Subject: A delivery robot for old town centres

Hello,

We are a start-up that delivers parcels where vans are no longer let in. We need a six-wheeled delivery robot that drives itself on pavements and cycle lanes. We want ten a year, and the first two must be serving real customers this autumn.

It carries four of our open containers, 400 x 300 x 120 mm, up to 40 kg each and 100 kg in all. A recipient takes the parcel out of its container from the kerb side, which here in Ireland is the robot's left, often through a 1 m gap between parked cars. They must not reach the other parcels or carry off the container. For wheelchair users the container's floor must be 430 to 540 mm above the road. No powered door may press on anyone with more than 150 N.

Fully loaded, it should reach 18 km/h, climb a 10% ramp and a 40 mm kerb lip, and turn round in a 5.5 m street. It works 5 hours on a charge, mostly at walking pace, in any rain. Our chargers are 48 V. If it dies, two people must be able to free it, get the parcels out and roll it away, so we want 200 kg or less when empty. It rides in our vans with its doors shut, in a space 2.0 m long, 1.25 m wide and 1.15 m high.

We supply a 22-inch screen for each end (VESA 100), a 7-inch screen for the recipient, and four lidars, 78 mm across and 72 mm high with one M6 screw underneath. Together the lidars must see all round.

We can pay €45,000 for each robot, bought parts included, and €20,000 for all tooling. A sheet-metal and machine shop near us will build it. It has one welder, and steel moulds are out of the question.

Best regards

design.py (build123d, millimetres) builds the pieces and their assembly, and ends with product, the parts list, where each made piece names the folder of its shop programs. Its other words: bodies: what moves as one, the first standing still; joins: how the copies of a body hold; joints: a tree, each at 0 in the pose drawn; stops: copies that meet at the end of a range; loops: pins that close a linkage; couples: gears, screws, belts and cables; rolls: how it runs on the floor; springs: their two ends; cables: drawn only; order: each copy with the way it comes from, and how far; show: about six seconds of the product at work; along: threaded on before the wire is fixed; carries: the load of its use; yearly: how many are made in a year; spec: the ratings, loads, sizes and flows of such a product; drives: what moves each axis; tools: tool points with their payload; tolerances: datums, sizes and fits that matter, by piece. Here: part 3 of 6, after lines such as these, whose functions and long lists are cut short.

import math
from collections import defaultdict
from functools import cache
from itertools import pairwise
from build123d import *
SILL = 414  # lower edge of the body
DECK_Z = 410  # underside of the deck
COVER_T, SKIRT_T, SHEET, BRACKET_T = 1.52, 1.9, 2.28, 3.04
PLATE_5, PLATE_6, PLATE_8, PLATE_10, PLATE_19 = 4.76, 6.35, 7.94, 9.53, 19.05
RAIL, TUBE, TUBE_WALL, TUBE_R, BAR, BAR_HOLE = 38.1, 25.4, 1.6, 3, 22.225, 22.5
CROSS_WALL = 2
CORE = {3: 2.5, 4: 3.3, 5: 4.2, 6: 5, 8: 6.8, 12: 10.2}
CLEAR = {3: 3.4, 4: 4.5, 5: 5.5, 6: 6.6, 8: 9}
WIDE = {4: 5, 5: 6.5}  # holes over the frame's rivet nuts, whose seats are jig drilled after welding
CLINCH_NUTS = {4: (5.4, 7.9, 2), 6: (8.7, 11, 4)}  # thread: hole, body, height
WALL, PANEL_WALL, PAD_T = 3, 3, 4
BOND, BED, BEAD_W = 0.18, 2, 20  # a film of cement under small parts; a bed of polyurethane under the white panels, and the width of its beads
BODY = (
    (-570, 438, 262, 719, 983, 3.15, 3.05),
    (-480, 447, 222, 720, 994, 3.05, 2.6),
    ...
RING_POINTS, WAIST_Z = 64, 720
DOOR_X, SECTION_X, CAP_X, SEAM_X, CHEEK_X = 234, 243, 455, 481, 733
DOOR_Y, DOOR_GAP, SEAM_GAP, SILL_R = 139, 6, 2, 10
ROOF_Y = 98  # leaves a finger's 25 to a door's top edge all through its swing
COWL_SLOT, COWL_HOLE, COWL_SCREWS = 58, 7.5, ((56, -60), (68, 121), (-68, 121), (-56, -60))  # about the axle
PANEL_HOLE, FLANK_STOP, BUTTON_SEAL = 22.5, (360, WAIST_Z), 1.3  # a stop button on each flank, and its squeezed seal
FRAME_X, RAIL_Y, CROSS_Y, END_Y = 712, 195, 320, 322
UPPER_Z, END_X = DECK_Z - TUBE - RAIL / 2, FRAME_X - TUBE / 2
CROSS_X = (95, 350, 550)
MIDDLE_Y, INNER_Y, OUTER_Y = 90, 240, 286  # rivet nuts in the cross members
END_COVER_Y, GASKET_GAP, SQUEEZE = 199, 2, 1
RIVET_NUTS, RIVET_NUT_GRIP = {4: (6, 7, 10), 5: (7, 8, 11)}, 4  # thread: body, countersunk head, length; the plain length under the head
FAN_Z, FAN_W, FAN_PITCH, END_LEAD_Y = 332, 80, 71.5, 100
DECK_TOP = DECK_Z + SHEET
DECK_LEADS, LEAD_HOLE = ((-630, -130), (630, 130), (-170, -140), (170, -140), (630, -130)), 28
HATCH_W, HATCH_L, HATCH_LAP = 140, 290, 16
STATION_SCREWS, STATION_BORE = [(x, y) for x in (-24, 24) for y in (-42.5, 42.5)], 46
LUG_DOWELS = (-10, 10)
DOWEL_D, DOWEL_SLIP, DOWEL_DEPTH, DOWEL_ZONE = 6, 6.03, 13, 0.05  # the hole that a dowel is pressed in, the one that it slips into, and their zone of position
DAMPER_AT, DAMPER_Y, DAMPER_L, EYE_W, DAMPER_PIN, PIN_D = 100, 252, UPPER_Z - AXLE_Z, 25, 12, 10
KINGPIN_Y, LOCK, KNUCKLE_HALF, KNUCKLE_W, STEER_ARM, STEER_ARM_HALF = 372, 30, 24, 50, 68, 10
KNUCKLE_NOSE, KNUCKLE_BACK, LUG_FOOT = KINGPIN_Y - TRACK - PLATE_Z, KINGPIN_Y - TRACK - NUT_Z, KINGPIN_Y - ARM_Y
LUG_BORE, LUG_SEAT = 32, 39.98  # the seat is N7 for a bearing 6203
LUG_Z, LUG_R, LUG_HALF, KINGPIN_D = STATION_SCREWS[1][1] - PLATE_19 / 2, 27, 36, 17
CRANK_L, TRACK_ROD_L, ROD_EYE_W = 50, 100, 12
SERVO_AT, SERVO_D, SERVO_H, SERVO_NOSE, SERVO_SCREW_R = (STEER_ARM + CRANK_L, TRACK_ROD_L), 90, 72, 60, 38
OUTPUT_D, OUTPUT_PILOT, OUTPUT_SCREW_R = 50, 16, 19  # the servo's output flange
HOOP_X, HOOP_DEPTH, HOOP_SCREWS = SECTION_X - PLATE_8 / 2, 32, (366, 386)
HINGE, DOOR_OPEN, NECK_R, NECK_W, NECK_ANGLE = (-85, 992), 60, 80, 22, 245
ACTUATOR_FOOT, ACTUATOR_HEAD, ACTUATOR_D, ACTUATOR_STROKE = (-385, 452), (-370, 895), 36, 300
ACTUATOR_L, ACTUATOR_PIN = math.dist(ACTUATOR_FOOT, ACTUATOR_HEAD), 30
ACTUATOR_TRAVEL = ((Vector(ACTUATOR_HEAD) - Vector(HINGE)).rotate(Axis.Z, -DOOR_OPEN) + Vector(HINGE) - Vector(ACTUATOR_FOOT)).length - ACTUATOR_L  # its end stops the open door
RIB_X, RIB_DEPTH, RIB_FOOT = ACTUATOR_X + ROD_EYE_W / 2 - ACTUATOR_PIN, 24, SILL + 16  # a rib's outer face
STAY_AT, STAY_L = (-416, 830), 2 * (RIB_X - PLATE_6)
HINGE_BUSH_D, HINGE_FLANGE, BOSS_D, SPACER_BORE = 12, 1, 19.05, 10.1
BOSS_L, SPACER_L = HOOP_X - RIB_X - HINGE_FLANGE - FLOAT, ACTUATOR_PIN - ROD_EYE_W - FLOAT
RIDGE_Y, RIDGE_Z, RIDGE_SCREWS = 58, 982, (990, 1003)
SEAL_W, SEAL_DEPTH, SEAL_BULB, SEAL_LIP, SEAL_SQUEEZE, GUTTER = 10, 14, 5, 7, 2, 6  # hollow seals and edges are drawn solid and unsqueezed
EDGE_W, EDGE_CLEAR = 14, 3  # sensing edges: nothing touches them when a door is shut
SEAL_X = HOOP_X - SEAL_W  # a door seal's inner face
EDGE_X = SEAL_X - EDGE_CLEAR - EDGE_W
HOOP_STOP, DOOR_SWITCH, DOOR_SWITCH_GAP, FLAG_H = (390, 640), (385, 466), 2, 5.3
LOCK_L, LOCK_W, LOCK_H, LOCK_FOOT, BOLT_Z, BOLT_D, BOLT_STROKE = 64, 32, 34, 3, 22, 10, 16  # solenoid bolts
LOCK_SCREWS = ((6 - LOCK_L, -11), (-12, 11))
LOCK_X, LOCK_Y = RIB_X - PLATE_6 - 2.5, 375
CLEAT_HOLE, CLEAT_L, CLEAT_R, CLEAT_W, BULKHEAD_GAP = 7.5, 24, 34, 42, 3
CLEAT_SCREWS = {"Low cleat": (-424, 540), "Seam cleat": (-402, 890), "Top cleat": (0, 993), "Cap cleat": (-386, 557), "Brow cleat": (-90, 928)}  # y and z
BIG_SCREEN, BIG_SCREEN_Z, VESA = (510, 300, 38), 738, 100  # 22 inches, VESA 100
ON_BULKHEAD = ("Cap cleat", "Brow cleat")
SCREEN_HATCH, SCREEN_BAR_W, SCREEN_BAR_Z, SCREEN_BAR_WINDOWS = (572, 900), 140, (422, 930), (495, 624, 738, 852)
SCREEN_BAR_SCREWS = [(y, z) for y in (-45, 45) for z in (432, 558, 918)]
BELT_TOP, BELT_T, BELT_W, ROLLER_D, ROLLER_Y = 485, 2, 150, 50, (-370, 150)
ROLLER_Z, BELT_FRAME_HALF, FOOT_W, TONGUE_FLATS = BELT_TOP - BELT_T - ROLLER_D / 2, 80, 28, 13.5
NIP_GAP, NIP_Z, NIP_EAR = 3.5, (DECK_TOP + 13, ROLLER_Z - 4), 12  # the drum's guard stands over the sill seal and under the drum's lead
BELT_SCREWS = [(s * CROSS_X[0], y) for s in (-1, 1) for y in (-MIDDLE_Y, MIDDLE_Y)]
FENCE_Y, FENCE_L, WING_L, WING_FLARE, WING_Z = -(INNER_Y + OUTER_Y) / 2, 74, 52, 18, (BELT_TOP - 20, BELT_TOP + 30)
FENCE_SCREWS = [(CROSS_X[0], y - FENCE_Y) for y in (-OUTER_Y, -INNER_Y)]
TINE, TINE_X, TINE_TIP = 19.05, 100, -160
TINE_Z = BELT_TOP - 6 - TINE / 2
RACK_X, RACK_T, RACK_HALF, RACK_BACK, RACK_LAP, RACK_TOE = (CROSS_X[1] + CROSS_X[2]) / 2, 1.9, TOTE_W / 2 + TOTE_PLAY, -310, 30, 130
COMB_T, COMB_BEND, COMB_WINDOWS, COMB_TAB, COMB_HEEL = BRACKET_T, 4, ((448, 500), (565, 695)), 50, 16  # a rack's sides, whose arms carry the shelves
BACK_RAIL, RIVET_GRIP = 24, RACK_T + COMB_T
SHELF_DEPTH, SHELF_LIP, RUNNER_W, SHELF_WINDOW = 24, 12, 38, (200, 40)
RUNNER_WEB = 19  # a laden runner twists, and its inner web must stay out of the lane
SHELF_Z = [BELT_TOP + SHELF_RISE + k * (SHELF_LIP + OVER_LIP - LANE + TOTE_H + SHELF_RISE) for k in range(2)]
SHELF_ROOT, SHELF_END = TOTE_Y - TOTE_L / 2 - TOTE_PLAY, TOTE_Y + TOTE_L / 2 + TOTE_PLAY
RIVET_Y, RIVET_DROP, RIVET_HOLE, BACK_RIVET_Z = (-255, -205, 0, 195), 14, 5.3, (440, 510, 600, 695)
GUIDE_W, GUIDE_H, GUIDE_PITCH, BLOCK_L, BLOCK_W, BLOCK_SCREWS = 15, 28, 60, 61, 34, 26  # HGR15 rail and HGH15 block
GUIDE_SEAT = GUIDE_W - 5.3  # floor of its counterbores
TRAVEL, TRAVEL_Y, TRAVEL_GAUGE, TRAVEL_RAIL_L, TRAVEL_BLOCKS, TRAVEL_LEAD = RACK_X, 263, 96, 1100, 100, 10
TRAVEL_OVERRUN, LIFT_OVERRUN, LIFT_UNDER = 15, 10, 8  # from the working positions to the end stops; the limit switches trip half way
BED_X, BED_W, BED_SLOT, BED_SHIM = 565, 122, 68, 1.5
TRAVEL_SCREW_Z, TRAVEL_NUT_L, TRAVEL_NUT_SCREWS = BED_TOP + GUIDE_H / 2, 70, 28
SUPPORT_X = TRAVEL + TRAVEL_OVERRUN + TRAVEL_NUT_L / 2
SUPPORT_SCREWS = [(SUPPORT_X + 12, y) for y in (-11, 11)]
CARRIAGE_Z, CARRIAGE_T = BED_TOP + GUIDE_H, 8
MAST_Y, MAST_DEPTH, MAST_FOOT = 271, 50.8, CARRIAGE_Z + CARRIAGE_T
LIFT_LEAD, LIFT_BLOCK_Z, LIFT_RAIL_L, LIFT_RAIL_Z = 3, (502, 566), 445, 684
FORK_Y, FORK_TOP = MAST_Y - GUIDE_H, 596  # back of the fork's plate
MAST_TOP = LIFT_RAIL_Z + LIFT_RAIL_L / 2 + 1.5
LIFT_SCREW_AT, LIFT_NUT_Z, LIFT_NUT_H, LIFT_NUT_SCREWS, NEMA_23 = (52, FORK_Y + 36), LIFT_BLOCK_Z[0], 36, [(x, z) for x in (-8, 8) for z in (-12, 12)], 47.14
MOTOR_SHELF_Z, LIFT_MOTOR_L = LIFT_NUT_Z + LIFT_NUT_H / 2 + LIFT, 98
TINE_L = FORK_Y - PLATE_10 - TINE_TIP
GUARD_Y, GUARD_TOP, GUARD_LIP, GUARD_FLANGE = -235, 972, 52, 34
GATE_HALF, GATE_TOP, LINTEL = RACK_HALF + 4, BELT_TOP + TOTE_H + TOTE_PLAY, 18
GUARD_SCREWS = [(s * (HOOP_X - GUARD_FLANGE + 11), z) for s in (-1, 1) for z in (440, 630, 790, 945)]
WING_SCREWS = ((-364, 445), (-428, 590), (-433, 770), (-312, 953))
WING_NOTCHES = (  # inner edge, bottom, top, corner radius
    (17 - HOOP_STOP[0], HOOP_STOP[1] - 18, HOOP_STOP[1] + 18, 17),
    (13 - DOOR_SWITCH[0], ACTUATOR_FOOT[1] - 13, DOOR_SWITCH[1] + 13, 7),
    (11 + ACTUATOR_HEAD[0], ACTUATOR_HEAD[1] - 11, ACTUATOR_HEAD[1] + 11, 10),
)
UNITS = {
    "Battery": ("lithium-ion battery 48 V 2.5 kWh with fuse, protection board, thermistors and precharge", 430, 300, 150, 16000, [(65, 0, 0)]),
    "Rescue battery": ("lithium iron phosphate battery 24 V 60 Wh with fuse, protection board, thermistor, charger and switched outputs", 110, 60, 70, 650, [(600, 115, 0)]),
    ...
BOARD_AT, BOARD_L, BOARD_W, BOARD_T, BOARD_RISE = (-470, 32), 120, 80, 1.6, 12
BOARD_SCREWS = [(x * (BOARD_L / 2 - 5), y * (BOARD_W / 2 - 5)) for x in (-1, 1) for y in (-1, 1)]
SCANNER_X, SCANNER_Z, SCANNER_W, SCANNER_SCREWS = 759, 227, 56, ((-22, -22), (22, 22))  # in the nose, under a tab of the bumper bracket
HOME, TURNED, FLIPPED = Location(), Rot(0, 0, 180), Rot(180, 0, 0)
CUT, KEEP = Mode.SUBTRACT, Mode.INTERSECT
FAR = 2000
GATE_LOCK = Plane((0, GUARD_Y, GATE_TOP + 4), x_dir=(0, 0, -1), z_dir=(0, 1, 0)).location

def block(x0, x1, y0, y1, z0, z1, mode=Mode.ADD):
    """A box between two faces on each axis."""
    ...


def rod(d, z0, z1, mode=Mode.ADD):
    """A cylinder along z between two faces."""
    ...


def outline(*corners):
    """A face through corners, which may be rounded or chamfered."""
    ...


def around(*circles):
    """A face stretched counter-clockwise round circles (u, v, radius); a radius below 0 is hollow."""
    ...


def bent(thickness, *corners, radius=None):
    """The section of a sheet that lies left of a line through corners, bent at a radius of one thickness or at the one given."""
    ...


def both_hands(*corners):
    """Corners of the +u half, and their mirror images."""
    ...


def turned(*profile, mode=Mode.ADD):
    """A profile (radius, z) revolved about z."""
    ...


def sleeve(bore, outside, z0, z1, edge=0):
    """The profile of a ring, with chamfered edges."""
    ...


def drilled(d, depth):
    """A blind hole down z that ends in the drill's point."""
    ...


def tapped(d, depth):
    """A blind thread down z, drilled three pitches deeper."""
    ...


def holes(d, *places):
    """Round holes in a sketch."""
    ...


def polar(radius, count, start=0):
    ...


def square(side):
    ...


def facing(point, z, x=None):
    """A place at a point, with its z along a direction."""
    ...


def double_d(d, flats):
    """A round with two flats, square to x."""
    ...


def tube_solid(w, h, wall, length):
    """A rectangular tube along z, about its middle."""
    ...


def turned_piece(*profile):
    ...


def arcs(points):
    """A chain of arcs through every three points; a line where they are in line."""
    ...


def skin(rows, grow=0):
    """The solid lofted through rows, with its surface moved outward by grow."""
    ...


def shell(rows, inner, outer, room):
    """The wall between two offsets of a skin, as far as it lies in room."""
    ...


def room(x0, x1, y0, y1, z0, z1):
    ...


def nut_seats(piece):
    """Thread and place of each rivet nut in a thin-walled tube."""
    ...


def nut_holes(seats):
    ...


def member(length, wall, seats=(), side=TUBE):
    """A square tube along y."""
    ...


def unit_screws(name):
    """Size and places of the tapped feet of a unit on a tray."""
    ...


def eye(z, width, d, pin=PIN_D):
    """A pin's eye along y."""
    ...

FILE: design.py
def lug(wing):
    """Carries a kingpin's bearing in its underside; its milled foot is dowelled to the arm. The wing carries the servo."""
    boss, toe = (0, 0, LUG_R), (-LUG_HALF, LUG_FOOT, 0)
    heel = [(*SERVO_AT, SERVO_D / 2 + 3), (LUG_HALF + 14, LUG_FOOT + 10, -10)] if wing else [(LUG_HALF, LUG_FOOT, 0)]
    with BuildPart() as piece:
        with BuildSketch():
            add(around(boss, *heel, toe))
            holes(LUG_BORE, (0, 0))
            if wing:
                holes(SERVO_NOSE + 0.4, SERVO_AT)
                holes(CLEAR[5], *[(SERVO_AT[0] + x, SERVO_AT[1] + y) for x, y in polar(SERVO_SCREW_R, 4, 45)])
        extrude(amount=PLATE_19)
        turned((0, 0), (LUG_SEAT / 2 + 0.5, 0), (LUG_SEAT / 2, 0.5), (LUG_SEAT / 2, 12), (0, 12), mode=CUT)
        with Locations(*[facing((x, LUG_FOOT, PLATE_19 / 2), (0, 1, 0)) for x, _ in STATION_SCREWS[::2]]):
            tapped(8, 18)
        with Locations(*[facing((x, LUG_FOOT, PLATE_19 / 2), (0, 1, 0)) for x in LUG_DOWELS]):
            drilled(DOWEL_D, DOWEL_DEPTH)
    return piece.part


def make_lower_lug():
    return lug(wing=False)


def make_upper_lug():
    return lug(wing=True)


def make_mirrored_upper_lug():
    return mirror(lug(wing=True), Plane.XZ)


def make_bearing_cap():
    r = LUG_BORE / 2 + 0.1
    return turned_piece((r - 2, 0), (r, 0, -0.5), (r, 7), (0, 7), (0, 5.5), (r - 2, 5.5))


def make_steering_servo():
    top = LUG_Z + PLATE_19
    with BuildPart() as servo:
        turned((OUTPUT_D / 2 + 0.04, 2), (SERVO_NOSE / 2, 2, -1), (SERVO_NOSE / 2, top), (SERVO_D / 2, top), (SERVO_D / 2, top + 14), (36, top + 18), (36, top + SERVO_H, -3), (0, top + SERVO_H), (0, 40), (OUTPUT_D / 2 + 0.04, 40))
        with Locations(*polar(SERVO_SCREW_R, 4, 45)):
            rod(5, top, top + 9, CUT)
    return servo.part


def make_servo_shaft():
    face = PLATE_10 - STEER_ARM_HALF
    with BuildPart() as shaft:
        turned((0, face - 4), (OUTPUT_PILOT / 2 - 0.02, face - 4, -0.5), (OUTPUT_PILOT / 2 - 0.02, face), (OUTPUT_D / 2, face), (OUTPUT_D / 2, 39.9), (0, 39.9))
        with Locations(*polar(OUTPUT_SCREW_R, 6)):
            rod(6, face, face + 9, CUT)
    return shaft.part


def make_crank():
    with BuildPart() as crank:
        with BuildSketch():
            add(around((-CRANK_L, 0, 12), (0, 0, OUTPUT_SCREW_R + 10)))
            holes(OUTPUT_PILOT, (0, 0))
            holes(CLEAR[6], *polar(OUTPUT_SCREW_R, 6))
            holes(8, (-CRANK_L, 0))
        extrude(amount=PLATE_10)
    return crank.part


def make_track_rod():
    with BuildPart() as link:
        rod(8, 8, TRACK_ROD_L - 8)
        for z0, z1 in ((7, 32), (TRACK_ROD_L - 32, TRACK_ROD_L - 7)):
            rod(11, z0, z1)
        for z in (0, TRACK_ROD_L):
            eye(z, ROD_EYE_W, 22)
    return link.part


# ---------------------------------------------------------------- body frame and doors
@cache
def frame_points(x, grow):
    """Points and normals round the body at x."""
    rays = [Axis((x, 0, WAIST_Z), (0, u, v)) for u, v in polar(1, 72, 90)]
    return [max(skin(BODY, grow).find_intersection_points(ray), key=lambda hit: hit[0].dot(ray.direction)) for ray in rays]


@cache
def frame_outline(x, grow, inset=0):
    """The body's section at x in y and z, less a border."""
    points = [Vector(p.Y, p.Z) - Vector(n.Y, n.Z).normalized() * inset for p, n in frame_points(x, grow)]
    return Face(Wire(arcs(points + points[:1])))


def make_hoop():
    x = HOOP_X + PLATE_8
    pairs = lambda *points: [(s * y, z) for y, z in points for s in (-1, 1)]
    foot = HOOP_SCREWS[0] - 12
    with BuildPart() as hoop:
        with BuildSketch():
            add(frame_outline(x, 0))
            inside = frame_outline(x, 0, HOOP_DEPTH) & outline(*both_hands((foot, 0), (foot, 470, 40), (450, 580), (450, 940), (150, 976, 100)))
            add(inside, mode=CUT)
            add(outline(*both_hands((FAR, 0), (FAR, DECK_TOP))), mode=CUT)
            y, z = HOOP_STOP
            add(around((y, z, 20), (y + 40, z - 30, 6), (y + 44, z + 30, 6)))
            holes(PANEL_HOLE, HOOP_STOP)
            holes(8, ACTUATOR_FOOT)
            holes(12.5, DOOR_SWITCH)
            holes(CLEAT_HOLE, *pairs(CLEAT_SCREWS["Low cleat"], CLEAT_SCREWS["Seam cleat"]), CLEAT_SCREWS["Top cleat"])
            holes(CLEAR[8], *pairs(HINGE))
            holes(4, *pairs(*WING_SCREWS))
            holes(CLEAR[4], *pairs(*[(RIDGE_Y, z) for z in RIDGE_SCREWS]))
        extrude(amount=PLATE_8)
        with Locations(*[facing((s * y, DECK_TOP, PLATE_8 / 2), (0, -1, 0)) for y in HOOP_SCREWS for s in (-1, 1)]):
            tapped(4, 10)
    return hoop.part


def make_ridge():
    """Ties the hoops together, and carries the roof strip."""
    roof = lambda x: max(hit.Z for hit, _ in skin(BODY).find_intersection_points(Axis((x, RIDGE_Y + PLATE_8 / 2, WAIST_Z), (0, 0, 1))))
    crown = [(k * HOOP_X / 2, roof(k * HOOP_X / 2)) for k in range(-2, 3)]
    with BuildPart() as ridge:
        with BuildSketch():
            with BuildLine():
                add(arcs(crown))
                Polyline(crown[-1], (HOOP_X, RIDGE_Z), (HOOP_X - 40, RIDGE_Z), (HOOP_X - 120, RIDGE_Z + 12), (120 - HOOP_X, RIDGE_Z + 12), (40 - HOOP_X, RIDGE_Z), (-HOOP_X, RIDGE_Z), crown[0])
            make_face()
        extrude(amount=PLATE_8 / 2, both=True)
        with Locations(*[facing((s * HOOP_X, z, 0), (s, 0, 0)) for z in RIDGE_SCREWS for s in (-1, 1)]):
            tapped(4, 10)
    return ridge.part


def edging(x, inner, outer, width, top=FAR, low=SILL):
    """A strip round the body's section at x, between two offsets, from a height on the -y side up to a y."""
    with BuildPart() as strip:
        with BuildSketch():
            add(frame_outline(x, outer))
            add(frame_outline(x, outer, outer - inner), mode=CUT)
            add(outline((-FAR, low), (top, low), (top, FAR), (-FAR, FAR)), mode=KEEP)
        extrude(amount=width)
    return strip.part


def make_hoop_seal():
    """On a hoop's rim, under the edges of hood and roof strip."""
    return edging(HOOP_X + PLATE_8, 0, BED + SQUEEZE, PLATE_8)


def make_ridge_bed():
    return shell(BODY, 0, BED, room(-HOOP_X, HOOP_X, RIDGE_Y - PLATE_8 / 2, RIDGE_Y + PLATE_8 / 2, 900, FAR))


def make_rib_bed():
    return edging(RIB_X, 0, BED + 0.2, PLATE_6, HINGE[0] - NECK_R, RIB_FOOT)


@cache
def make_door_seal():
    """On a hoop's face, from the roof seal down to the deck: a gutter under the door's gap, and a bulb that the door's skin presses square on."""
    with BuildPart() as seal:
        for start, width, height in ((0, SEAL_W, -GUTTER), (0, SEAL_BULB, BED + SEAL_SQUEEZE), (SEAL_W - 1, 1, 0)):
            with BuildSketch(Plane.YZ.offset(SEAL_X + start)):
                add(frame_outline(DOOR_X, 0, -height))
                add(frame_outline(DOOR_X, 0, SEAL_DEPTH), mode=CUT)
                add(outline((-FAR, DECK_TOP), (-DOOR_Y - SEAL_LIP, DECK_TOP), (-DOOR_Y - SEAL_LIP, FAR), (-FAR, FAR)), mode=KEEP)
            extrude(amount=width)
    return seal.part


def make_mirrored_door_seal():
    return mirror(make_door_seal(), Plane.XZ)


def make_door_edge():
    """The sensing edge along a door's side. It leads the skin in closing, and passes inboard of the seal."""
    return edging(EDGE_X + EDGE_W, BED - EDGE_W, BED + 0.3, EDGE_W, -DOOR_Y - SEAL_LIP - 8, RIB_FOOT)


def make_roof_edge():
    """The sensing edge between roof strip and door, flush with both. Its carrier spans the hoops; the door's top edge passes it."""
    edge = shell(BODY, -GUTTER, BED + PANEL_WALL, room(-HOOP_X, HOOP_X, DOOR_GAP - DOOR_Y, EDGE_W - ROOF_Y, 900, FAR))
    return edge - (room(-FAR, FAR, -ROOF_Y - 0.5, 0, 900, FAR) - skin(BODY, BED))


def make_roof_seal():
    """Under the roof edge's carrier: a gutter that runs out into those of the door seals, and a bulb under the door's top edge."""
    outer, bulb = -DOOR_Y - SEAL_LIP, SEAL_X + SEAL_BULB
    seal = shell(BODY, -GUTTER - WALL, BED + SEAL_SQUEEZE, room(-HOOP_X, HOOP_X, outer, outer + 26, 900, FAR))
    gutter = room(-FAR, FAR, outer - 1, 0, 900, FAR) - room(-bulb, bulb, -FAR, outer + SEAL_BULB, 0, FAR)
    return seal - (gutter - skin(BODY, -GUTTER))


def make_bulkhead():
    """Ends the load space. It carries the cap at its sides, and the cap holds its top. The big screen comes out through its hatch."""
    half, top, (sill, lintel) = INNER_Y + 22, DECK_TOP + 2 * SHEET, SCREEN_HATCH
    with BuildPart() as wall:
        with BuildSketch(Plane.YZ.offset(FRAME_X)):
            add(frame_outline(FRAME_X, -WALL - BULKHEAD_GAP))
            add(outline(*both_hands((FAR, 0), (FAR, top))), mode=CUT)
            add(outline(*both_hands((360, sill, 30), (365, 790, 150), (285, lintel, 30))), mode=CUT)
            for s in (-1, 1):
                add(outline((s * 60, 445, 20), (s * 320, 445, 20), (s * 350, sill - 30, 20), (s * 60, sill - 30, 20)), mode=CUT)
            holes(CLINCH_NUTS[4][0], *SCREEN_BAR_SCREWS)
            holes(CLEAT_HOLE, *[(s * y, z) for y, z in map(CLEAT_SCREWS.get, ON_BULKHEAD) for s in (-1, 1)])
        extrude(amount=-SHEET)
        with BuildSketch(Plane.XZ):
            add(bent(SHEET, (END_X - 12, DECK_TOP), (FRAME_X, DECK_TOP), (FRAME_X, top + 5)))
        extrude(amount=half, both=True)
        with Locations(*[(END_X, s * y, DECK_TOP) for y in (MIDDLE_Y, INNER_Y) for s in (-1, 1)]):
            rod(WIDE[5], 0, SHEET, CUT)
    return wall.part


def make_screen_bar():
    """A channel from a bulkhead's foot to its top, with the big screen on its back."""
    x, (low, high) = FRAME_X - SHEET, SCREEN_BAR_Z
    with BuildPart() as bar:
        with BuildSketch(Plane.XY.offset(low)):
            add(bent(SHEET, (x - 16, -SCREEN_BAR_W / 2), (x, -SCREEN_BAR_W / 2), (x, SCREEN_BAR_W / 2), (x - 16, SCREEN_BAR_W / 2)))
        extrude(amount=high - low)
        with BuildSketch(Plane.YZ.offset(x)):
            with Locations(*SCREEN_BAR_SCREWS, *[(y, BIG_SCREEN_Z + z) for y, z in square(VESA)]):
                Circle(CLEAR[4] / 2)
            with Locations(*[(0, z) for z in SCREEN_BAR_WINDOWS]):
                SlotOverall(84, 56, rotation=90)
        extrude(amount=-SHEET, mode=CUT)
    return bar.part


def make_door_rib():
    """Follows the door's inside, and reaches the hinge by a swan neck under the roof's edge. Its foot takes a lock's bolt and the door switch's flag."""
    y, z = ACTUATOR_HEAD
    bolt, flag = (-LOCK_Y, DECK_TOP + BOLT_Z), (-DOOR_SWITCH[0], DOOR_SWITCH[1])
    with BuildPart() as rib:
        with BuildSketch():
            add(frame_outline(RIB_X, 0))
            add(frame_outline(RIB_X, 0, RIB_DEPTH), mode=CUT)
            add(outline((-FAR, RIB_FOOT), (HINGE[0] - NECK_R, RIB_FOOT), (HINGE[0] - NECK_R, FAR), (-FAR, FAR)), mode=KEEP)
            add(around((y, z, 16), (y - 16, z + 26, 8), (y - 30, z + 8, 8)))
            add(around((*STAY_AT, 22), (STAY_AT[0] - 12, STAY_AT[1] + 36, 6), (STAY_AT[0] - 24, STAY_AT[1] - 36, 6)))
            add(around((*bolt, 14), (*flag, 13), (flag[0] - 32, flag[1] + 26, 6), (bolt[0] - 29, RIB_FOOT + 6, 6.5)))
            with Locations(HINGE):
                SlotArc(Edge.make_circle(NECK_R, start_angle=176, end_angle=NECK_ANGLE), NECK_W)
                add(around((0, 0, 14), (*polar(NECK_R, 1, NECK_ANGLE)[0], NECK_W / 2 + 1)))
            holes(HINGE_BUSH_D, HINGE)
            holes(8, ACTUATOR_HEAD, flag)
            holes(BOLT_D + 2.5, bolt)
        extrude(amount=PLATE_6)
    return rib.part


def make_door_stay():
    """Carries the actuator's turn from one rib to the other."""
    return member(STAY_L, TUBE_WALL)


def make_hinge_bush():
    r = HINGE_BUSH_D / 2 + 0.02
    return turned_piece((PIN_D / 2 + 0.02, HINGE_FLANGE), (9, HINGE_FLANGE), (9, 0), (r, 0), (r, -9, -0.4), (PIN_D / 2 + 0.02, -9))


def make_hinge_boss():
    with BuildPart() as boss:
        turned(*sleeve(CORE[8], BOSS_D, 0, BOSS_L, 0.4))
        with Locations(FLIPPED, Pos(0, 0, BOSS_L)):
            tapped(8, 16)
    return boss.part


def make_spacer():
    return turned_piece(*sleeve(SPACER_BORE, BOSS_D, 0, SPACER_L, 0.4))


def make_door_switch():
    """M12 x 1 through a hoop, whose face is z = 0; two nuts set its gap."""
    with BuildPart() as switch:
        rod(12, -PLATE_8 - 8, HOOP_X - RIB_X - FLAG_H - DOOR_SWITCH_GAP)
    return switch.part


def make_switch_flag():
    """The flat head of a steel bolt in the aluminium rib is what the switch senses."""
    with BuildPart() as bolt:
        with BuildSketch():
            RegularPolygon(13 / 2, 6, major_radius=False)
        extrude(amount=FLAG_H)
        rod(8, 0, -10)
    return bolt.part

def make_lock_case():
    """Its bolt comes out along x, from the face at x = 0."""
    with BuildPart() as case:
        block(-LOCK_L, 0, -LOCK_W / 2, LOCK_W / 2, 0, LOCK_H)
        with Locations(facing((0, 0, BOLT_Z), (1, 0, 0))):
            rod(BOLT_D + 0.1, 0, -20, CUT)
            rod(16.1, -20, -36 - BOLT_STROKE, CUT)
        for x, y in LOCK_SCREWS:
            with Locations((x, y)):
                block(-6, 6, -math.copysign(4.5, y), math.copysign(6, y), LOCK_FOOT, LOCK_H, CUT)
                rod(CLEAR[4], 0, LOCK_FOOT, CUT)
    return case.part


def make_lock_bolt():
    """Along z. A spring throws it, and the solenoid draws it back."""
    return turned_piece((0, -36), (8, -36), (8, -20), (BOLT_D / 2, -20), (BOLT_D / 2, BOLT_STROKE, -2.5), (0, BOLT_STROKE))


def make_actuator_case():
    r, top = ACTUATOR_D / 2, ACTUATOR_L - 36
    with BuildPart() as case:
        turned((0, 7), (5.5, 7), (5.5, 22), (r, 24), (r, top, -2), (10.05, top), (10.05, top - 6), (13, top - 6), (13, top - 28 - ACTUATOR_STROKE), (0, top - 28 - ACTUATOR_STROKE))
        eye(0, ROD_EYE_W, 22)
    return case.part


def make_actuator_rod():
    piston = ACTUATOR_L - 42 - ACTUATOR_TRAVEL
    with BuildPart() as piece:
        turned((0, piston - 20), (12.95, piston - 20), (12.95, piston), (10, piston), (10, ACTUATOR_L - 24), (5.5, ACTUATOR_L - 22), (5.5, ACTUATOR_L - 7), (0, ACTUATOR_L - 7))
        eye(ACTUATOR_L, ROD_EYE_W, 22)
    return piece.part


# ---------------------------------------------------------------- parcel system
def make_belt_frame():
    """A hat section: its top is the slider bed, its sides hold the rollers and keep fingers out of their nips."""
    x, top = BELT_FRAME_HALF, BELT_TOP - BELT_T - SHEET - 0.3
    y0, y1, free = ROLLER_Y[0] - 20, ROLLER_Y[1] + 24, ROLLER_D / 2 + 4
    with BuildPart() as frame:
        with BuildSketch(Plane.XZ.offset(-y1)):
            add(bent(SHEET, *both_hands((-x - FOOT_W, DECK_TOP), (-x, DECK_TOP), (-x, top))))
        extrude(amount=y1 - y0)
        for a, b in ((y0, ROLLER_Y[0] + free), (ROLLER_Y[1] - free, y1)):
            block(-FAR, FAR, a, b, top - 2 * SHEET, FAR, CUT)
        with BuildSketch(Plane.YZ):
            with Locations((ROLLER_Y[0] - 12, ROLLER_Z), (ROLLER_Y[1] + 12, ROLLER_Z)):
                Rectangle(50, TONGUE_FLATS + 0.3)  # open slots, to set the belt's tension
        extrude(amount=x + 2 * SHEET, both=True, mode=CUT)
        with Locations(*BELT_SCREWS, *[(s * u, FENCE_Y + v) for u, v in FENCE_SCREWS for s in (-1, 1)]):
            rod(WIDE[5], DECK_Z, DECK_TOP + SHEET, CUT)
    return frame.part


def make_nip_guard():
    """Keeps a recipient's fingers from being drawn under the drum. Its ears go under the axle's screws, so it keeps its gap as the belt is tensioned."""
    x, y, r, (low, high) = BELT_FRAME_HALF + SHEET + COVER_T, ROLLER_Y[0], NIP_EAR, NIP_Z
    front = y - ROLLER_D / 2 - BELT_T - NIP_GAP - COVER_T
    with BuildPart() as guard:
        with BuildSketch(Plane.XY.offset(low)):
            add(bent(COVER_T, *both_hands((-x, y + r), (-x, front))))
        extrude(amount=ROLLER_Z + r - low)
        with BuildSketch(Plane.YZ):
            add(outline((front, low), (y + r, low, 4), (y + r, ROLLER_Z + r, r), (y - r, ROLLER_Z + r, r), (y - r, high, 2), (front, high)))
            holes(CLEAR[8], (y, ROLLER_Z))
        extrude(amount=x, both=True, mode=KEEP)
    return guard.part


def make_belt_fence():
    """Centres a container on the belt; its wings lead it in from the door, and from the fork."""
    x, foot, half = RACK_HALF - 1, DECK_TOP + SHEET + RACK_T, FENCE_L / 2
    with BuildPart() as fence:
        with BuildSketch(Plane.XZ):
            add(bent(RACK_T, (x, WING_Z[0]), (x, foot), (CROSS_X[0] - 9, foot)))
        extrude(amount=half, both=True)
        with BuildSketch(Plane.XY.offset(WING_Z[0])):
            add(bent(RACK_T, (x + WING_FLARE, half + WING_L), (x, half + 3), (x, -half - 3), (x + WING_FLARE, -half - WING_L)))
        extrude(amount=WING_Z[1] - WING_Z[0])
        with Locations(*FENCE_SCREWS):
            rod(WIDE[5], DECK_Z, foot, CUT)
    return fence.part


@cache
def make_guard_wing():
    """Fills a hoop's arch from its rim to the guard, which is screwed to its flange."""
    x, low, root = HOOP_X, DECK_TOP + 0.5, GUARD_Y - 2 * COVER_T
    with BuildPart() as wing:
        with BuildSketch(Plane.YZ.offset(x)):
            add(frame_outline(HOOP_X + PLATE_8, 0, HOOP_DEPTH - 2))
            for y, z in WING_SCREWS[1:]:
                inward = Vector(-y, WAIST_Z - z).normalized() * 24
                add(around((y, z, 7), (y + inward.X, z + inward.Y, 18)))
            add(outline((-FAR, low), (root, low), (root, GUARD_TOP - 6), (-FAR, GUARD_TOP - 6)), mode=KEEP)
            for y, z0, z1, r in WING_NOTCHES:
                add(outline((-FAR, z0), (y, z0, r), (y, z1, r), (-FAR, z1)), mode=CUT)
            holes(CLEAR[4], *WING_SCREWS)
        extrude(amount=-COVER_T)
        with BuildSketch(Plane.XY.offset(low)):
            add(bent(COVER_T, (x, root), (x, GUARD_Y + COVER_T), (x - GUARD_FLANGE, GUARD_Y + COVER_T)))
        extrude(amount=GUARD_TOP - 6 - low)
        with Locations(*[facing((u, GUARD_Y, z), (0, 1, 0)) for u, z in GUARD_SCREWS if u > 0]):
            rod(CLINCH_NUTS[4][0], 0, COVER_T, CUT)
    return wing.part


def make_mirrored_guard_wing():
    return mirror(make_guard_wing(), Plane.YZ)


def gate_lock_screws():
    return [GATE_LOCK * Pos(screw) for screw in LOCK_SCREWS]


def make_guard():
    """A slotted wall with a gate for one container. A lintel stiffens it under the gate's bolt, and its lip narrows the gap to the roof."""
    y, t, half = GUARD_Y, COVER_T, SEAL_X - 1
    with BuildPart() as guard:
        with BuildSketch(Plane.YZ):
            add(bent(t, (y + GUARD_LIP, GUARD_TOP), (y - t, GUARD_TOP), (y - t, DECK_TOP + 0.5)))
        extrude(amount=half, both=True)
        with BuildSketch(Plane.XZ.offset(-y)):
            add(outline(*both_hands((GATE_HALF, 0), (GATE_HALF, GATE_TOP + 8))))
            with Locations((0, GATE_TOP + 215)):
                with GridLocations(22, 130, 17, 2):
                    SlotOverall(118, 12, rotation=90)
            with Locations(*GUARD_SCREWS):
                Circle(WIDE[4] / 2)
            with Locations(*[(screw.position.X, screw.position.Z) for screw in gate_lock_screws()]):
                Circle(CLINCH_NUTS[4][0] / 2)
        extrude(amount=t, mode=CUT)
        with BuildSketch(Plane.YZ):
            add(bent(t, (y - LINTEL, GATE_TOP), (y, GATE_TOP), (y, GATE_TOP + 8)))
        extrude(amount=GATE_HALF - 3, both=True)
    return guard.part


def make_roller_axle():
    with BuildPart() as axle:
        rod(20, -BELT_FRAME_HALF, BELT_FRAME_HALF)
        rod(36, -60, 60)
        extrude(double_d(20, TONGUE_FLATS), BELT_FRAME_HALF + 2, both=True)
        with Locations(HOME, FLIPPED):
            rod(8, BELT_FRAME_HALF - 16, BELT_FRAME_HALF + 2, CUT)
    return axle.part


def make_roller_shell():
    half = BELT_FRAME_HALF - 2
    side = [(ROLLER_D / 2, half), (10.04, half), (10.04, 60.1), (19, 60.1)]
    return turned_piece(*side, *[(r, -z) for r, z in side[::-1]])


def make_belt():
    with BuildPart() as belt:
        with BuildSketch(Plane.YZ):
            with Locations((sum(ROLLER_Y) / 2, ROLLER_Z)):
                SlotCenterToCenter(ROLLER_Y[1] - ROLLER_Y[0], ROLLER_D + 2 * BELT_T)
                SlotCenterToCenter(ROLLER_Y[1] - ROLLER_Y[0], ROLLER_D, mode=CUT)
        extrude(amount=BELT_W / 2, both=True)
    return belt.part


def rack_screws(side):
    return [(side * (CROSS_X[2] - RACK_X), y) for y in (-OUTER_Y, -INNER_Y, -MIDDLE_Y, MIDDLE_Y)]


def rack_rivets(*shelves):
    """y and z of the rivets in shelves at these heights, or in the rack's back."""
    return [(y, z - RIVET_DROP) for z in shelves for y in RIVET_Y] or [(RACK_BACK + RACK_LAP / 2 + 1, z) for z in BACK_RIVET_Z]


def rivet_holes(places):
    with Locations(*[facing((0, y, z), (1, 0, 0)) for y, z in places]):
        rod(RIVET_HOLE, -RACK_HALF - COMB_T, RACK_HALF + COMB_T, CUT)


@cache
def make_rack_side():
    """A comb: the fork and its load pass between the arms, which stand above the shelves as lips. Its foot reaches past the load's middle."""
    x, foot, spine = RACK_HALF, DECK_TOP + 3 * COMB_T, SHELF_ROOT - 3
    arms = [corner for z in SHELF_Z for corner in ((spine, z - SHELF_DEPTH, 5), (SHELF_END, z - SHELF_DEPTH, 4), (SHELF_END, z + SHELF_LIP, 4), (spine, z + SHELF_LIP, 5))]
    with BuildPart() as comb:
        with BuildSketch(Plane.YZ.offset(x)):
            add(outline((RACK_BACK, foot), (RACK_TOE, foot), (RACK_TOE, foot + 22, 5), (spine, BELT_TOP - 5, 10), *arms[:-1], (RACK_BACK, SHELF_Z[-1] + SHELF_LIP, 4)))
            for z0, z1 in COMB_WINDOWS:
                with Locations(((RACK_BACK + spine) / 2, (z0 + z1) / 2)):
                    RectangleRounded(spine - RACK_BACK - 2 * RACK_LAP, z1 - z0, 15, mode=CUT)
        extrude(amount=COMB_T)
        with BuildSketch(Plane.XZ.offset(-RACK_TOE)):
            add(bent(COMB_T, (x, foot), (x, DECK_TOP + COMB_T), (HATCH_W / 2 + HATCH_LAP + 2, DECK_TOP + COMB_T), radius=COMB_BEND))
        extrude(amount=RACK_TOE - RACK_BACK)
        with BuildSketch(Plane.XY.offset(DECK_TOP)):
            for (_, a), (_, b) in pairwise(rack_screws(1)[1:]):
                y0, y1 = a + COMB_TAB / 2, b - COMB_TAB / 2
                add(outline((0, y0), (x - COMB_HEEL, y0, 15), (x - COMB_HEEL, y1, 15), (0, y1)))
        extrude(amount=COMB_T, mode=CUT)
        with Locations(*rack_screws(1)):
            rod(WIDE[5], DECK_Z, foot, CUT)
        rivet_holes(rack_rivets(*SHELF_Z) + rack_rivets())
    return comb.part


def make_mirrored_rack_side():
    return mirror(make_rack_side(), Plane.YZ)


def make_rack():
    """The back that braces a rack's two sides against braking."""
    x, low, high = RACK_HALF, BACK_RIVET_Z[0] - 16, BACK_RIVET_Z[-1] + 16
    with BuildPart() as rack:
        with BuildSketch(Plane.XY.offset(low)):
            add(bent(RACK_T, *both_hands((-x, RACK_BACK + RACK_LAP), (-x, RACK_BACK))))
        extrude(amount=high - low)
        with BuildSketch(Plane.XZ.offset(-RACK_BACK)):
            with Locations((0, (low + high) / 2)):
                with GridLocations(0, (high - low - BACK_RAIL) / 2, 1, 2):
                    RectangleRounded(2 * (x - RACK_LAP), (high - low - 3 * BACK_RAIL) / 2, 30)
        extrude(amount=-RACK_T, mode=CUT)
        rivet_holes(rack_rivets())
    return rack.part


def make_shelf():
    """A horseshoe that the fork sinks through, with a lip at its root and a tab on each runner; its top is at z = 0."""
    x, t, inner, root, end = RACK_HALF, RACK_T, RACK_HALF - RUNNER_W, SHELF_ROOT - 10, SHELF_END - 6
    relief = 2 * t + 1
    with BuildPart() as shelf:
        with BuildSketch(Plane.XZ.offset(-end)):
            add(bent(t, *both_hands((x, -SHELF_DEPTH), (x, 0))))
        extrude(amount=end - RACK_BACK - RACK_LAP - 2)
        block(-inner - relief, inner + relief, root, end, -t, 0, CUT)
        with BuildSketch():
            with Locations((0, (RACK_BACK + RACK_LAP + root) / 2)):
                SlotOverall(*SHELF_WINDOW)
        extrude(amount=-t, mode=CUT)
        with BuildSketch(Plane.XZ.offset(-end)):
            add(bent(t, (inner + relief, 0), (inner, 0), (inner, -RUNNER_WEB)))
            mirror(about=Plane.YZ)
        extrude(amount=end - root - 4)
        with BuildSketch(Plane.YZ):
            add(bent(t, (root, -t), (SHELF_ROOT, -t), (SHELF_ROOT, SHELF_LIP)))
        extrude(amount=inner - SHELF_DEPTH - 5, both=True)
        with BuildSketch(*[Plane.YZ.offset(s * (x - RUNNER_W / 2)) for s in (-1, 1)]):
            add(bent(t, (end, -t), (SHELF_END + t, -t), (SHELF_END + t, SHELF_LIP)))
        extrude(amount=RUNNER_W / 2 - relief - 1, both=True)
        for s in (-1, 1):
            with Locations(*[facing((s * x, y, z), (s, 0, 0)) for y, z in rack_rivets(0)]):
                rod(RIVET_HOLE, 0, -t, CUT)
    return shelf.part


def guide_screws(length):
    count = int((length - 20) // GUIDE_PITCH) + 1
    return [(k - (count - 1) / 2) * GUIDE_PITCH for k in range(count)]


def guide_section(play):
    r = GUIDE_W / 2 + play
    return outline(*both_hands((r, 0), (r, 6), (r - 2, 8), (r - 2, 9.5 - play), (r, 11.5 - play), (r, GUIDE_W + play)))


def make_guide_rail(length):
    """HGR15 along x."""
    with BuildPart() as rail:
        extrude(Plane.YZ * guide_section(0), length / 2, both=True)
        with Locations(*[(x, 0) for x in guide_screws(length)]):
            rod(CLEAR[4], 0, GUIDE_W, CUT)
            rod(7.5, GUIDE_SEAT, GUIDE_W, CUT)
    return rail.part


def make_guide_block():
    with BuildPart() as slider:
        block(-BLOCK_L / 2, BLOCK_L / 2, -BLOCK_W / 2, BLOCK_W / 2, 4.3, GUIDE_H)
        extrude(Plane.YZ * guide_section(0.04), BLOCK_L, both=True, mode=CUT)
        with Locations(*square(BLOCK_SCREWS)):
            rod(4, GUIDE_H - 5, GUIDE_H, CUT)
    return slider.part


def bed_screws():
    return [(s * x, y) for x in CROSS_X for s in (-1, 1) for y in (INNER_Y, OUTER_Y)]


def bed_outline():
    with BuildSketch() as plan:
        RectangleRounded(2 * BED_X, BED_W, 5)
        holes(WIDE[5], *[(x, y - TRAVEL_Y) for x, y in bed_screws()])
        edges = [*[-x for x in CROSS_X[::-1]], *CROSS_X]
        for a, b in pairwise(max(-SUPPORT_X, min(x, SUPPORT_X)) for x in edges):
            with Locations(((a + b) / 2, 0)):
                RectangleRounded(b - a - 30, BED_SLOT, 15, mode=CUT)
    return plan.sketch


def bed_threads():
    return [(x, s * TRAVEL_GAUGE / 2) for x in guide_screws(TRAVEL_RAIL_L) for s in (-1, 1)] + [(s * x, y) for x, y in SUPPORT_SCREWS for s in (-1, 1)]


def make_handler_bed():
    """Both rails' seats are milled in one set-up, with a shoulder for the first rail; the second is set from it by running the carriage along."""
    plan = bed_outline()
    with BuildPart() as bed:
        extrude(plan, PLATE_10)
        block(-FAR, FAR, -(TRAVEL_GAUGE + GUIDE_W) / 2, FAR, PLATE_8, PLATE_10, CUT)
        with Locations(*bed_threads()):
            rod(4, 0, PLATE_8, CUT)
    return bed.part


def support(length):
    """An end block of the travel screw, whose axis is x."""
    block(SUPPORT_X, SUPPORT_X + length, -16, 16, -GUIDE_H / 2, 11)
    with Locations(facing((SUPPORT_X, 0, 0), (1, 0, 0))):
        rod(8.06, 0, 20.1, CUT)
    with Locations(*SUPPORT_SCREWS):
        rod(CLEAR[4], -GUIDE_H, GUIDE_H, CUT)
        rod(7.5, 9.7 - GUIDE_H / 2, GUIDE_H, CUT)


def make_travel_bearing():
    """Carries the screw's far end in a floating ball bearing."""
    with BuildPart() as end:
        support(24)
    return end.part


def make_travel_motor():
    """Its block holds the screw's near end fast, in a preloaded pair of angular-contact bearings."""
    with BuildPart() as motor:
        support(BED_X + 2 - SUPPORT_X)
        block(BED_X + 2, BED_X + 112, -20, 20, -20, 20)
    return motor.part


def make_travel_screw():
    """12 across and 9.9 at the root, on journals of 8. With the nut at an end stop, 930 run free, and would whirl at about 2100 rpm; it turns at 1200."""
    half = [(0, SUPPORT_X + 20), (4, SUPPORT_X + 20), (4, SUPPORT_X - 0.1), (6, SUPPORT_X - 0.1)]
    return turned_piece(*half, *[(r, -z) for r, z in half[::-1]])


def make_travel_nut():
    with BuildPart() as nut:
        block(-TRAVEL_NUT_L / 2, TRAVEL_NUT_L / 2, -16, 16, 1 - GUIDE_H / 2, GUIDE_H / 2)
        with Locations(Plane.YZ):
            rod(12.06, -TRAVEL_NUT_L, TRAVEL_NUT_L, CUT)
        with Locations((-TRAVEL_NUT_SCREWS, 0), (TRAVEL_NUT_SCREWS, 0)):
            rod(4, GUIDE_H / 2 - 5, GUIDE_H / 2, CUT)
    return nut.part


def travel_blocks():
    return [(x * TRAVEL_BLOCKS, y * TRAVEL_GAUGE) for x, y in square(1)]


def carriage_screws():
    return [(x + u, y + v) for x, y in travel_blocks() for u, v in square(BLOCK_SCREWS)] + [(-TRAVEL_NUT_SCREWS, 0), (TRAVEL_NUT_SCREWS, 0)]


def carriage_outline():
    with BuildSketch() as plan:
        RectangleRounded(TRAVEL_BLOCKS + 44, TRAVEL_GAUGE + 44, 6)
        holes(WIDE[4], *carriage_screws())
    return plan.sketch


def make_carriage_plate():
    """Its underside is faced for the four guide blocks after the mast is welded on."""
    plan = carriage_outline()
    with BuildPart() as plate:
        extrude(plan, CARRIAGE_T)
    return plate.part


def make_mast():
    with BuildPart() as mast:
        add(Pos(0, MAST_DEPTH / 2, (MAST_TOP + MAST_FOOT) / 2) * tube_solid(TUBE, MAST_DEPTH, CROSS_WALL, MAST_TOP - MAST_FOOT))
        nut_holes(nut_seats("Mast"))
    return mast.part


def make_mast_cap():
    with BuildPart() as cap:
        with BuildSketch():
            RectangleRounded(TUBE, MAST_DEPTH, TUBE_R)
        extrude(amount=SHEET)
    return cap.part


def make_motor_shelf():
    """Welded round three sides of the mast. The fork passes in front of it, and the lift's screw goes in through its slot."""
    (x, y), side, back, toe = LIFT_SCREW_AT, TUBE / 2 + 0.15, MAST_Y + MAST_DEPTH, MAST_Y + 4
    with BuildPart() as shelf:
        with BuildSketch():
            notch = [(-side - 11, toe, 2), (-side, toe), (-side, back, 2), (side, back, 2), (side, toe), (x - 33, toe, 1)]
            add(outline(*notch, (x - 33, y - 32, 5), (x + 32, y - 32, 5), (x + 32, y + 32, 10), (side + 11, back + 5, 10), (-side - 11, back + 5, 5)))
            holes(38.4, LIFT_SCREW_AT)  # NEMA 23 pilot
            with Locations((x, y - 25)):
                Rectangle(14, 30, mode=CUT)
        extrude(amount=PLATE_8)
        with Locations(*[Pos(x + u, y + v) * FLIPPED for u, v in square(NEMA_23)]):
            CounterSinkHole(CLEAR[4] / 2, HEADS["Countersunk"][4][0] / 2, PLATE_8, 90)
    return shelf.part


def make_lift_motor():
    with BuildPart() as motor:
        with BuildSketch():
            add(outline(*both_hands((28.5, -28.5, -3), (28.5, 28.5, -3))))
        extrude(amount=LIFT_MOTOR_L)
        rod(38.1, -1.6, 0)
        rod(12.06, -1.6, 30.1, CUT)
        with Locations(*square(NEMA_23)):
            rod(4, 0, 6, CUT)
    return motor.part


def make_lift_screw():
    return turned_piece((0, LIFT_NUT_Z - 28), (6, LIFT_NUT_Z - 28, -1), (6, MOTOR_SHELF_Z + PLATE_8 + 30), (0, MOTOR_SHELF_Z + PLATE_8 + 30))


def make_lift_nut():
    back = FORK_Y - LIFT_SCREW_AT[1]
    with BuildPart() as nut:
        block(-13, 13, back, 13, -LIFT_NUT_H / 2, LIFT_NUT_H / 2)
        rod(12.06, -20, 20, CUT)
        with Locations(*[facing((x, back, z), (0, 1, 0)) for x, z in LIFT_NUT_SCREWS]):
            rod(4, 0, 6, CUT)
    return nut.part


def fork_screws():
    return [(u, z + v) for z in LIFT_BLOCK_Z for u, v in square(BLOCK_SCREWS)] + [(LIFT_SCREW_AT[0] + x, LIFT_NUT_Z + z) for x, z in LIFT_NUT_SCREWS]


def make_fork_plate():
    """Its ears reach down beside the carriage for the tines."""
    x, low, ear = TINE_X + TINE / 2 + 6, MAST_FOOT + LIFT_UNDER, TINE_Z - TINE / 2 - 6
    inner = 2 * TINE_X - x
    with BuildPart() as plate:
        with BuildSketch():
            add(outline(*both_hands((inner - 6, low, 4), (inner, ear, 4), (x, ear, 4), (x, TINE_Z + 19, 4), (68, LIFT_NUT_Z + 28, 20), (24, FORK_TOP, 4))))
            holes(CLEAR[4], *fork_screws())
        extrude(amount=PLATE_10)
    return plate.part


def make_tine():
    return member(TINE_L, TUBE_WALL, side=TINE)


# ---------------------------------------------------------------- electrics
def make_unit(name):
    """A cased unit on tapped feet, with cooling fins and a row of sockets on top."""
    _, length, width, height, *_ = UNITS[name]
    d, feet = unit_screws(name)
    with BuildPart() as case:
        with BuildSketch():
            RectangleRounded(length, width, 4)
        extrude(amount=height - 8)
        block(-length / 2 + 8, length / 2 - 8, width / 2 - 20, width / 2 - 4, 0, height)
        if name != "Battery":
            with Locations(*[(0, y) for y in range(6 - width // 2, width // 2 - 24, 9)]):
                block(-length / 2 + 4, length / 2 - 4, -1, 1, 0, height)
        with Locations(*feet):
            rod(d, 0, 2 * d, CUT)
    return case.part


def make_vehicle_board():
    with BuildPart() as board:
        with BuildSketch():
            RectangleRounded(BOARD_L, BOARD_W, 3)
            holes(3.2, *BOARD_SCREWS)
        extrude(amount=BOARD_T)
    return board.part


def make_safety_scanner():
    """It hangs by its flange; its window is the last 15, under the nose's chin."""
    with BuildPart() as scanner:
        with BuildSketch():
            RectangleRounded(SCANNER_W, SCANNER_W, 4)
            holes(CLEAR[4], *SCANNER_SCREWS)
        extrude(amount=-5)
        turned((0, -5), (25, -5), (25, -80, -1), (22, -80), (21, -95, 3), (0, -95))
    return scanner.part


def make_fan():
    with BuildPart() as fan:
        with BuildSketch():
            RectangleRounded(FAN_W, FAN_W, 4)
            holes(FAN_W - 4, (0, 0))
            holes(4, *square(FAN_PITCH))
            Circle(16)
            Rectangle(FAN_W, 3)
            Rectangle(3, FAN_W)
        extrude(amount=25)
    return fan.part


def panel_device(*head):
    """On a neck M22 x 1 through a panel whose face is z = 0."""
    return turned_piece((0, -40), (10, -40), (10, -14), (11, -14), (11, 0), *head)


def make_stop_button():
    return panel_device((15, 0), (15, 10), (9, 10), (9, 18), (20, 18), (20, 30, 8), (0, 30))


def make_isolator():
    with BuildPart() as switch:
        add(panel_device((24, 0), (24, 10, 3), (0, 10)))
        block(-20, 20, -5, 5, 10, 26)
    return switch.part


def make_release_switch():
    return panel_device((15, 0), (15, 4), (12, 4), (12, 14, 2), (0, 14))


def make_charge_socket():
    return panel_device((18, 0), (18, 14, 3), (0, 14))


def make_grommet(panel_t):
    r = LEAD_HOLE / 2
    return turned_piece((r - 2.5, -2), (r, -2), (r + 1, 0), (r, 0), (r, panel_t), (r + 3, panel_t), (r + 3, panel_t + 2), (r - 2.5, panel_t + 2))


def make_gland():
    with BuildPart() as gland:
        turned((4.5, -8), (8, -8), (8, 0), (7.6, 0), (7.6, 5.5), (10.6, 5.5), (10.6, 20), (7.6, 25), (4.5, 25))
        with BuildSketch():
            RegularPolygon(9.5, 6, major_radius=False)
            holes(9, (0, 0))
        extrude(amount=3.5)
    return gland.part


# ---------------------------------------------------------------- standard parts
HEADS = {  # diameter, height, key
    "Cap": {4: (7, 4, 3), 5: (8.5, 5, 4), 8: (13, 8, 6), 12: (18, 12, 10)},
    "Button": {3: (5.7, 1.65, 2), 4: (7.6, 2.2, 2.5), 5: (9.5, 2.75, 3), 6: (10.5, 3.3, 4), 8: (14, 4.4, 5)},
    "Flanged": {5: (11.8, 2.75, 3)},
    "Fairing": {5: (14, 2.75, 3)},
    "Sealing": {5: (9.5, 2.75, 3)},
    "Countersunk": {4: (8.96, 2.48, 2.5)},
}
BEARINGS = {6005: (25, 47, 12), 6203: (17, 40, 12), 6204: (20, 47, 14), 6205: (25, 52, 15)}


def socket(key, z, depth):
    extrude(Pos(0, 0, z) * outline(*polar(key / math.sqrt(3), 6)), depth, dir=(0, 0, -1), mode=CUT)


def make_screw(kind, d, length):
    head, height, key = HEADS[kind][d]
    r, top = head / 2, height * (kind != "Countersunk")
    button = [(d / 2, 0), (r, 0), (r, 0.15 * height), (0.8 * r, 0.62 * height), (0.42 * r, height)]
    heads = {"Cap": [(d / 2, 0), (r, 0), (r, height, -0.1 * height)], "Countersunk": [(d / 2, -height), (r, 0)]}
    with BuildPart() as screw:
        turned((0, -length), (d / 2, -length, -0.1 * d), *heads.get(kind, button), (0, top))
        socket(key, top, 0.55 * height)
    return screw.part


def make_shoulder_screw(length):
    """ISO 7379, 10 across, with a thread M8 x 13."""
    with BuildPart() as screw:
        turned((0, -length - 13), (4, -length - 13, -0.7), (4, -length), (PIN_D / 2 - 0.02, -length), (PIN_D / 2 - 0.02, 0), (8, 0), (8, 7, -0.7), (0, 7))
        socket(5, 7, 4)
    return screw.part


def make_fairing_screw():
    """It tightens on its shoulder, and not on the plastic."""
    with BuildPart() as screw:
        add(make_screw("Fairing", 5, 8))
        rod(COWL_HOLE - 0.5, -WALL, 0)
    return screw.part


def make_set_screw():
    return turned_piece((0, -8), (3, -8, -0.6), (3, 0), (0, 0))


def make_nut(d, flats, height):
    with BuildPart() as nut:
        with BuildSketch():
            RegularPolygon(flats / 2, 6, major_radius=False)
            holes(d, (0, 0))
        extrude(amount=height)
    return nut.part


def make_lock_nut():
    with BuildPart() as nut:
        add(make_nut(16, 24, 14.8))
        turned((8, 14.8), (11.3, 14.8), (9.6, 19.6), (8, 19.6))
    return nut.part


def make_washer(bore, outside, thickness):
    return turned_piece(*sleeve(bore, outside, 0, thickness))


def make_inner_ring(size):
    d, outside, width = BEARINGS[size]
    return turned_piece(*sleeve(d, d + 0.32 * (outside - d), 0, width, 0.3))


def make_outer_ring(size):
    d, outside, width = BEARINGS[size]
    return turned_piece(*sleeve(d + 0.33 * (outside - d), outside, 0, width, 0.3))


def make_rivet_nut(d):
    body, head, length = RIVET_NUTS[d]  # without the bulge that setting raises under the wall
    return turned_piece((d / 2, 0), (head / 2, 0), (body / 2, (body - head) / 2), (body / 2, -length, -0.4), (d / 2, -length))


def make_dowel():
    return turned_piece((0, 0), (3, 0, -0.6), (3, 16, -0.6), (0, 16))


def make_rivet():
    grip = RIVET_GRIP
    return turned_piece((0, 3), (4.3, 3, 2.9), (4.3, 0), (2.5, 0), (2.5, -grip), (4.3, -grip), (4.3, -grip - 3, 2.9), (0, -grip - 3))


def make_clinch_nut(d):
    hole, body, height = CLINCH_NUTS[d]
    return turned_piece((d / 2, -0.9), (hole / 2, -0.9), (hole / 2, 0), (body / 2, 0), (body / 2, height), (d / 2, height))


def make_insert():
    return turned_piece(*sleeve(5, 6, -8, 0))


def make_standoff():
    return turned_piece(*sleeve(3, 4.2, 0, BOARD_RISE))


# ---------------------------------------------------------------- where each copy goes, and in what order
PLACES, BODIES, JOINS, ORDER = defaultdict(list), {"chassis": []}, [], []
JOINTS, LOOPS, STOPS, COUPLES, SPRINGS, DRIVES, ROLLING = [], [], [], [], [], [], []
X, Y, Z = Vector(1, 0, 0), Vector(0, 1, 0), Vector(0, 0, 1)


def listed(vector):
    return [round(v, 4) + 0.0 for v in vector]


def copies(piece, shape):
    return [place * shape for place in PLACES[piece]]
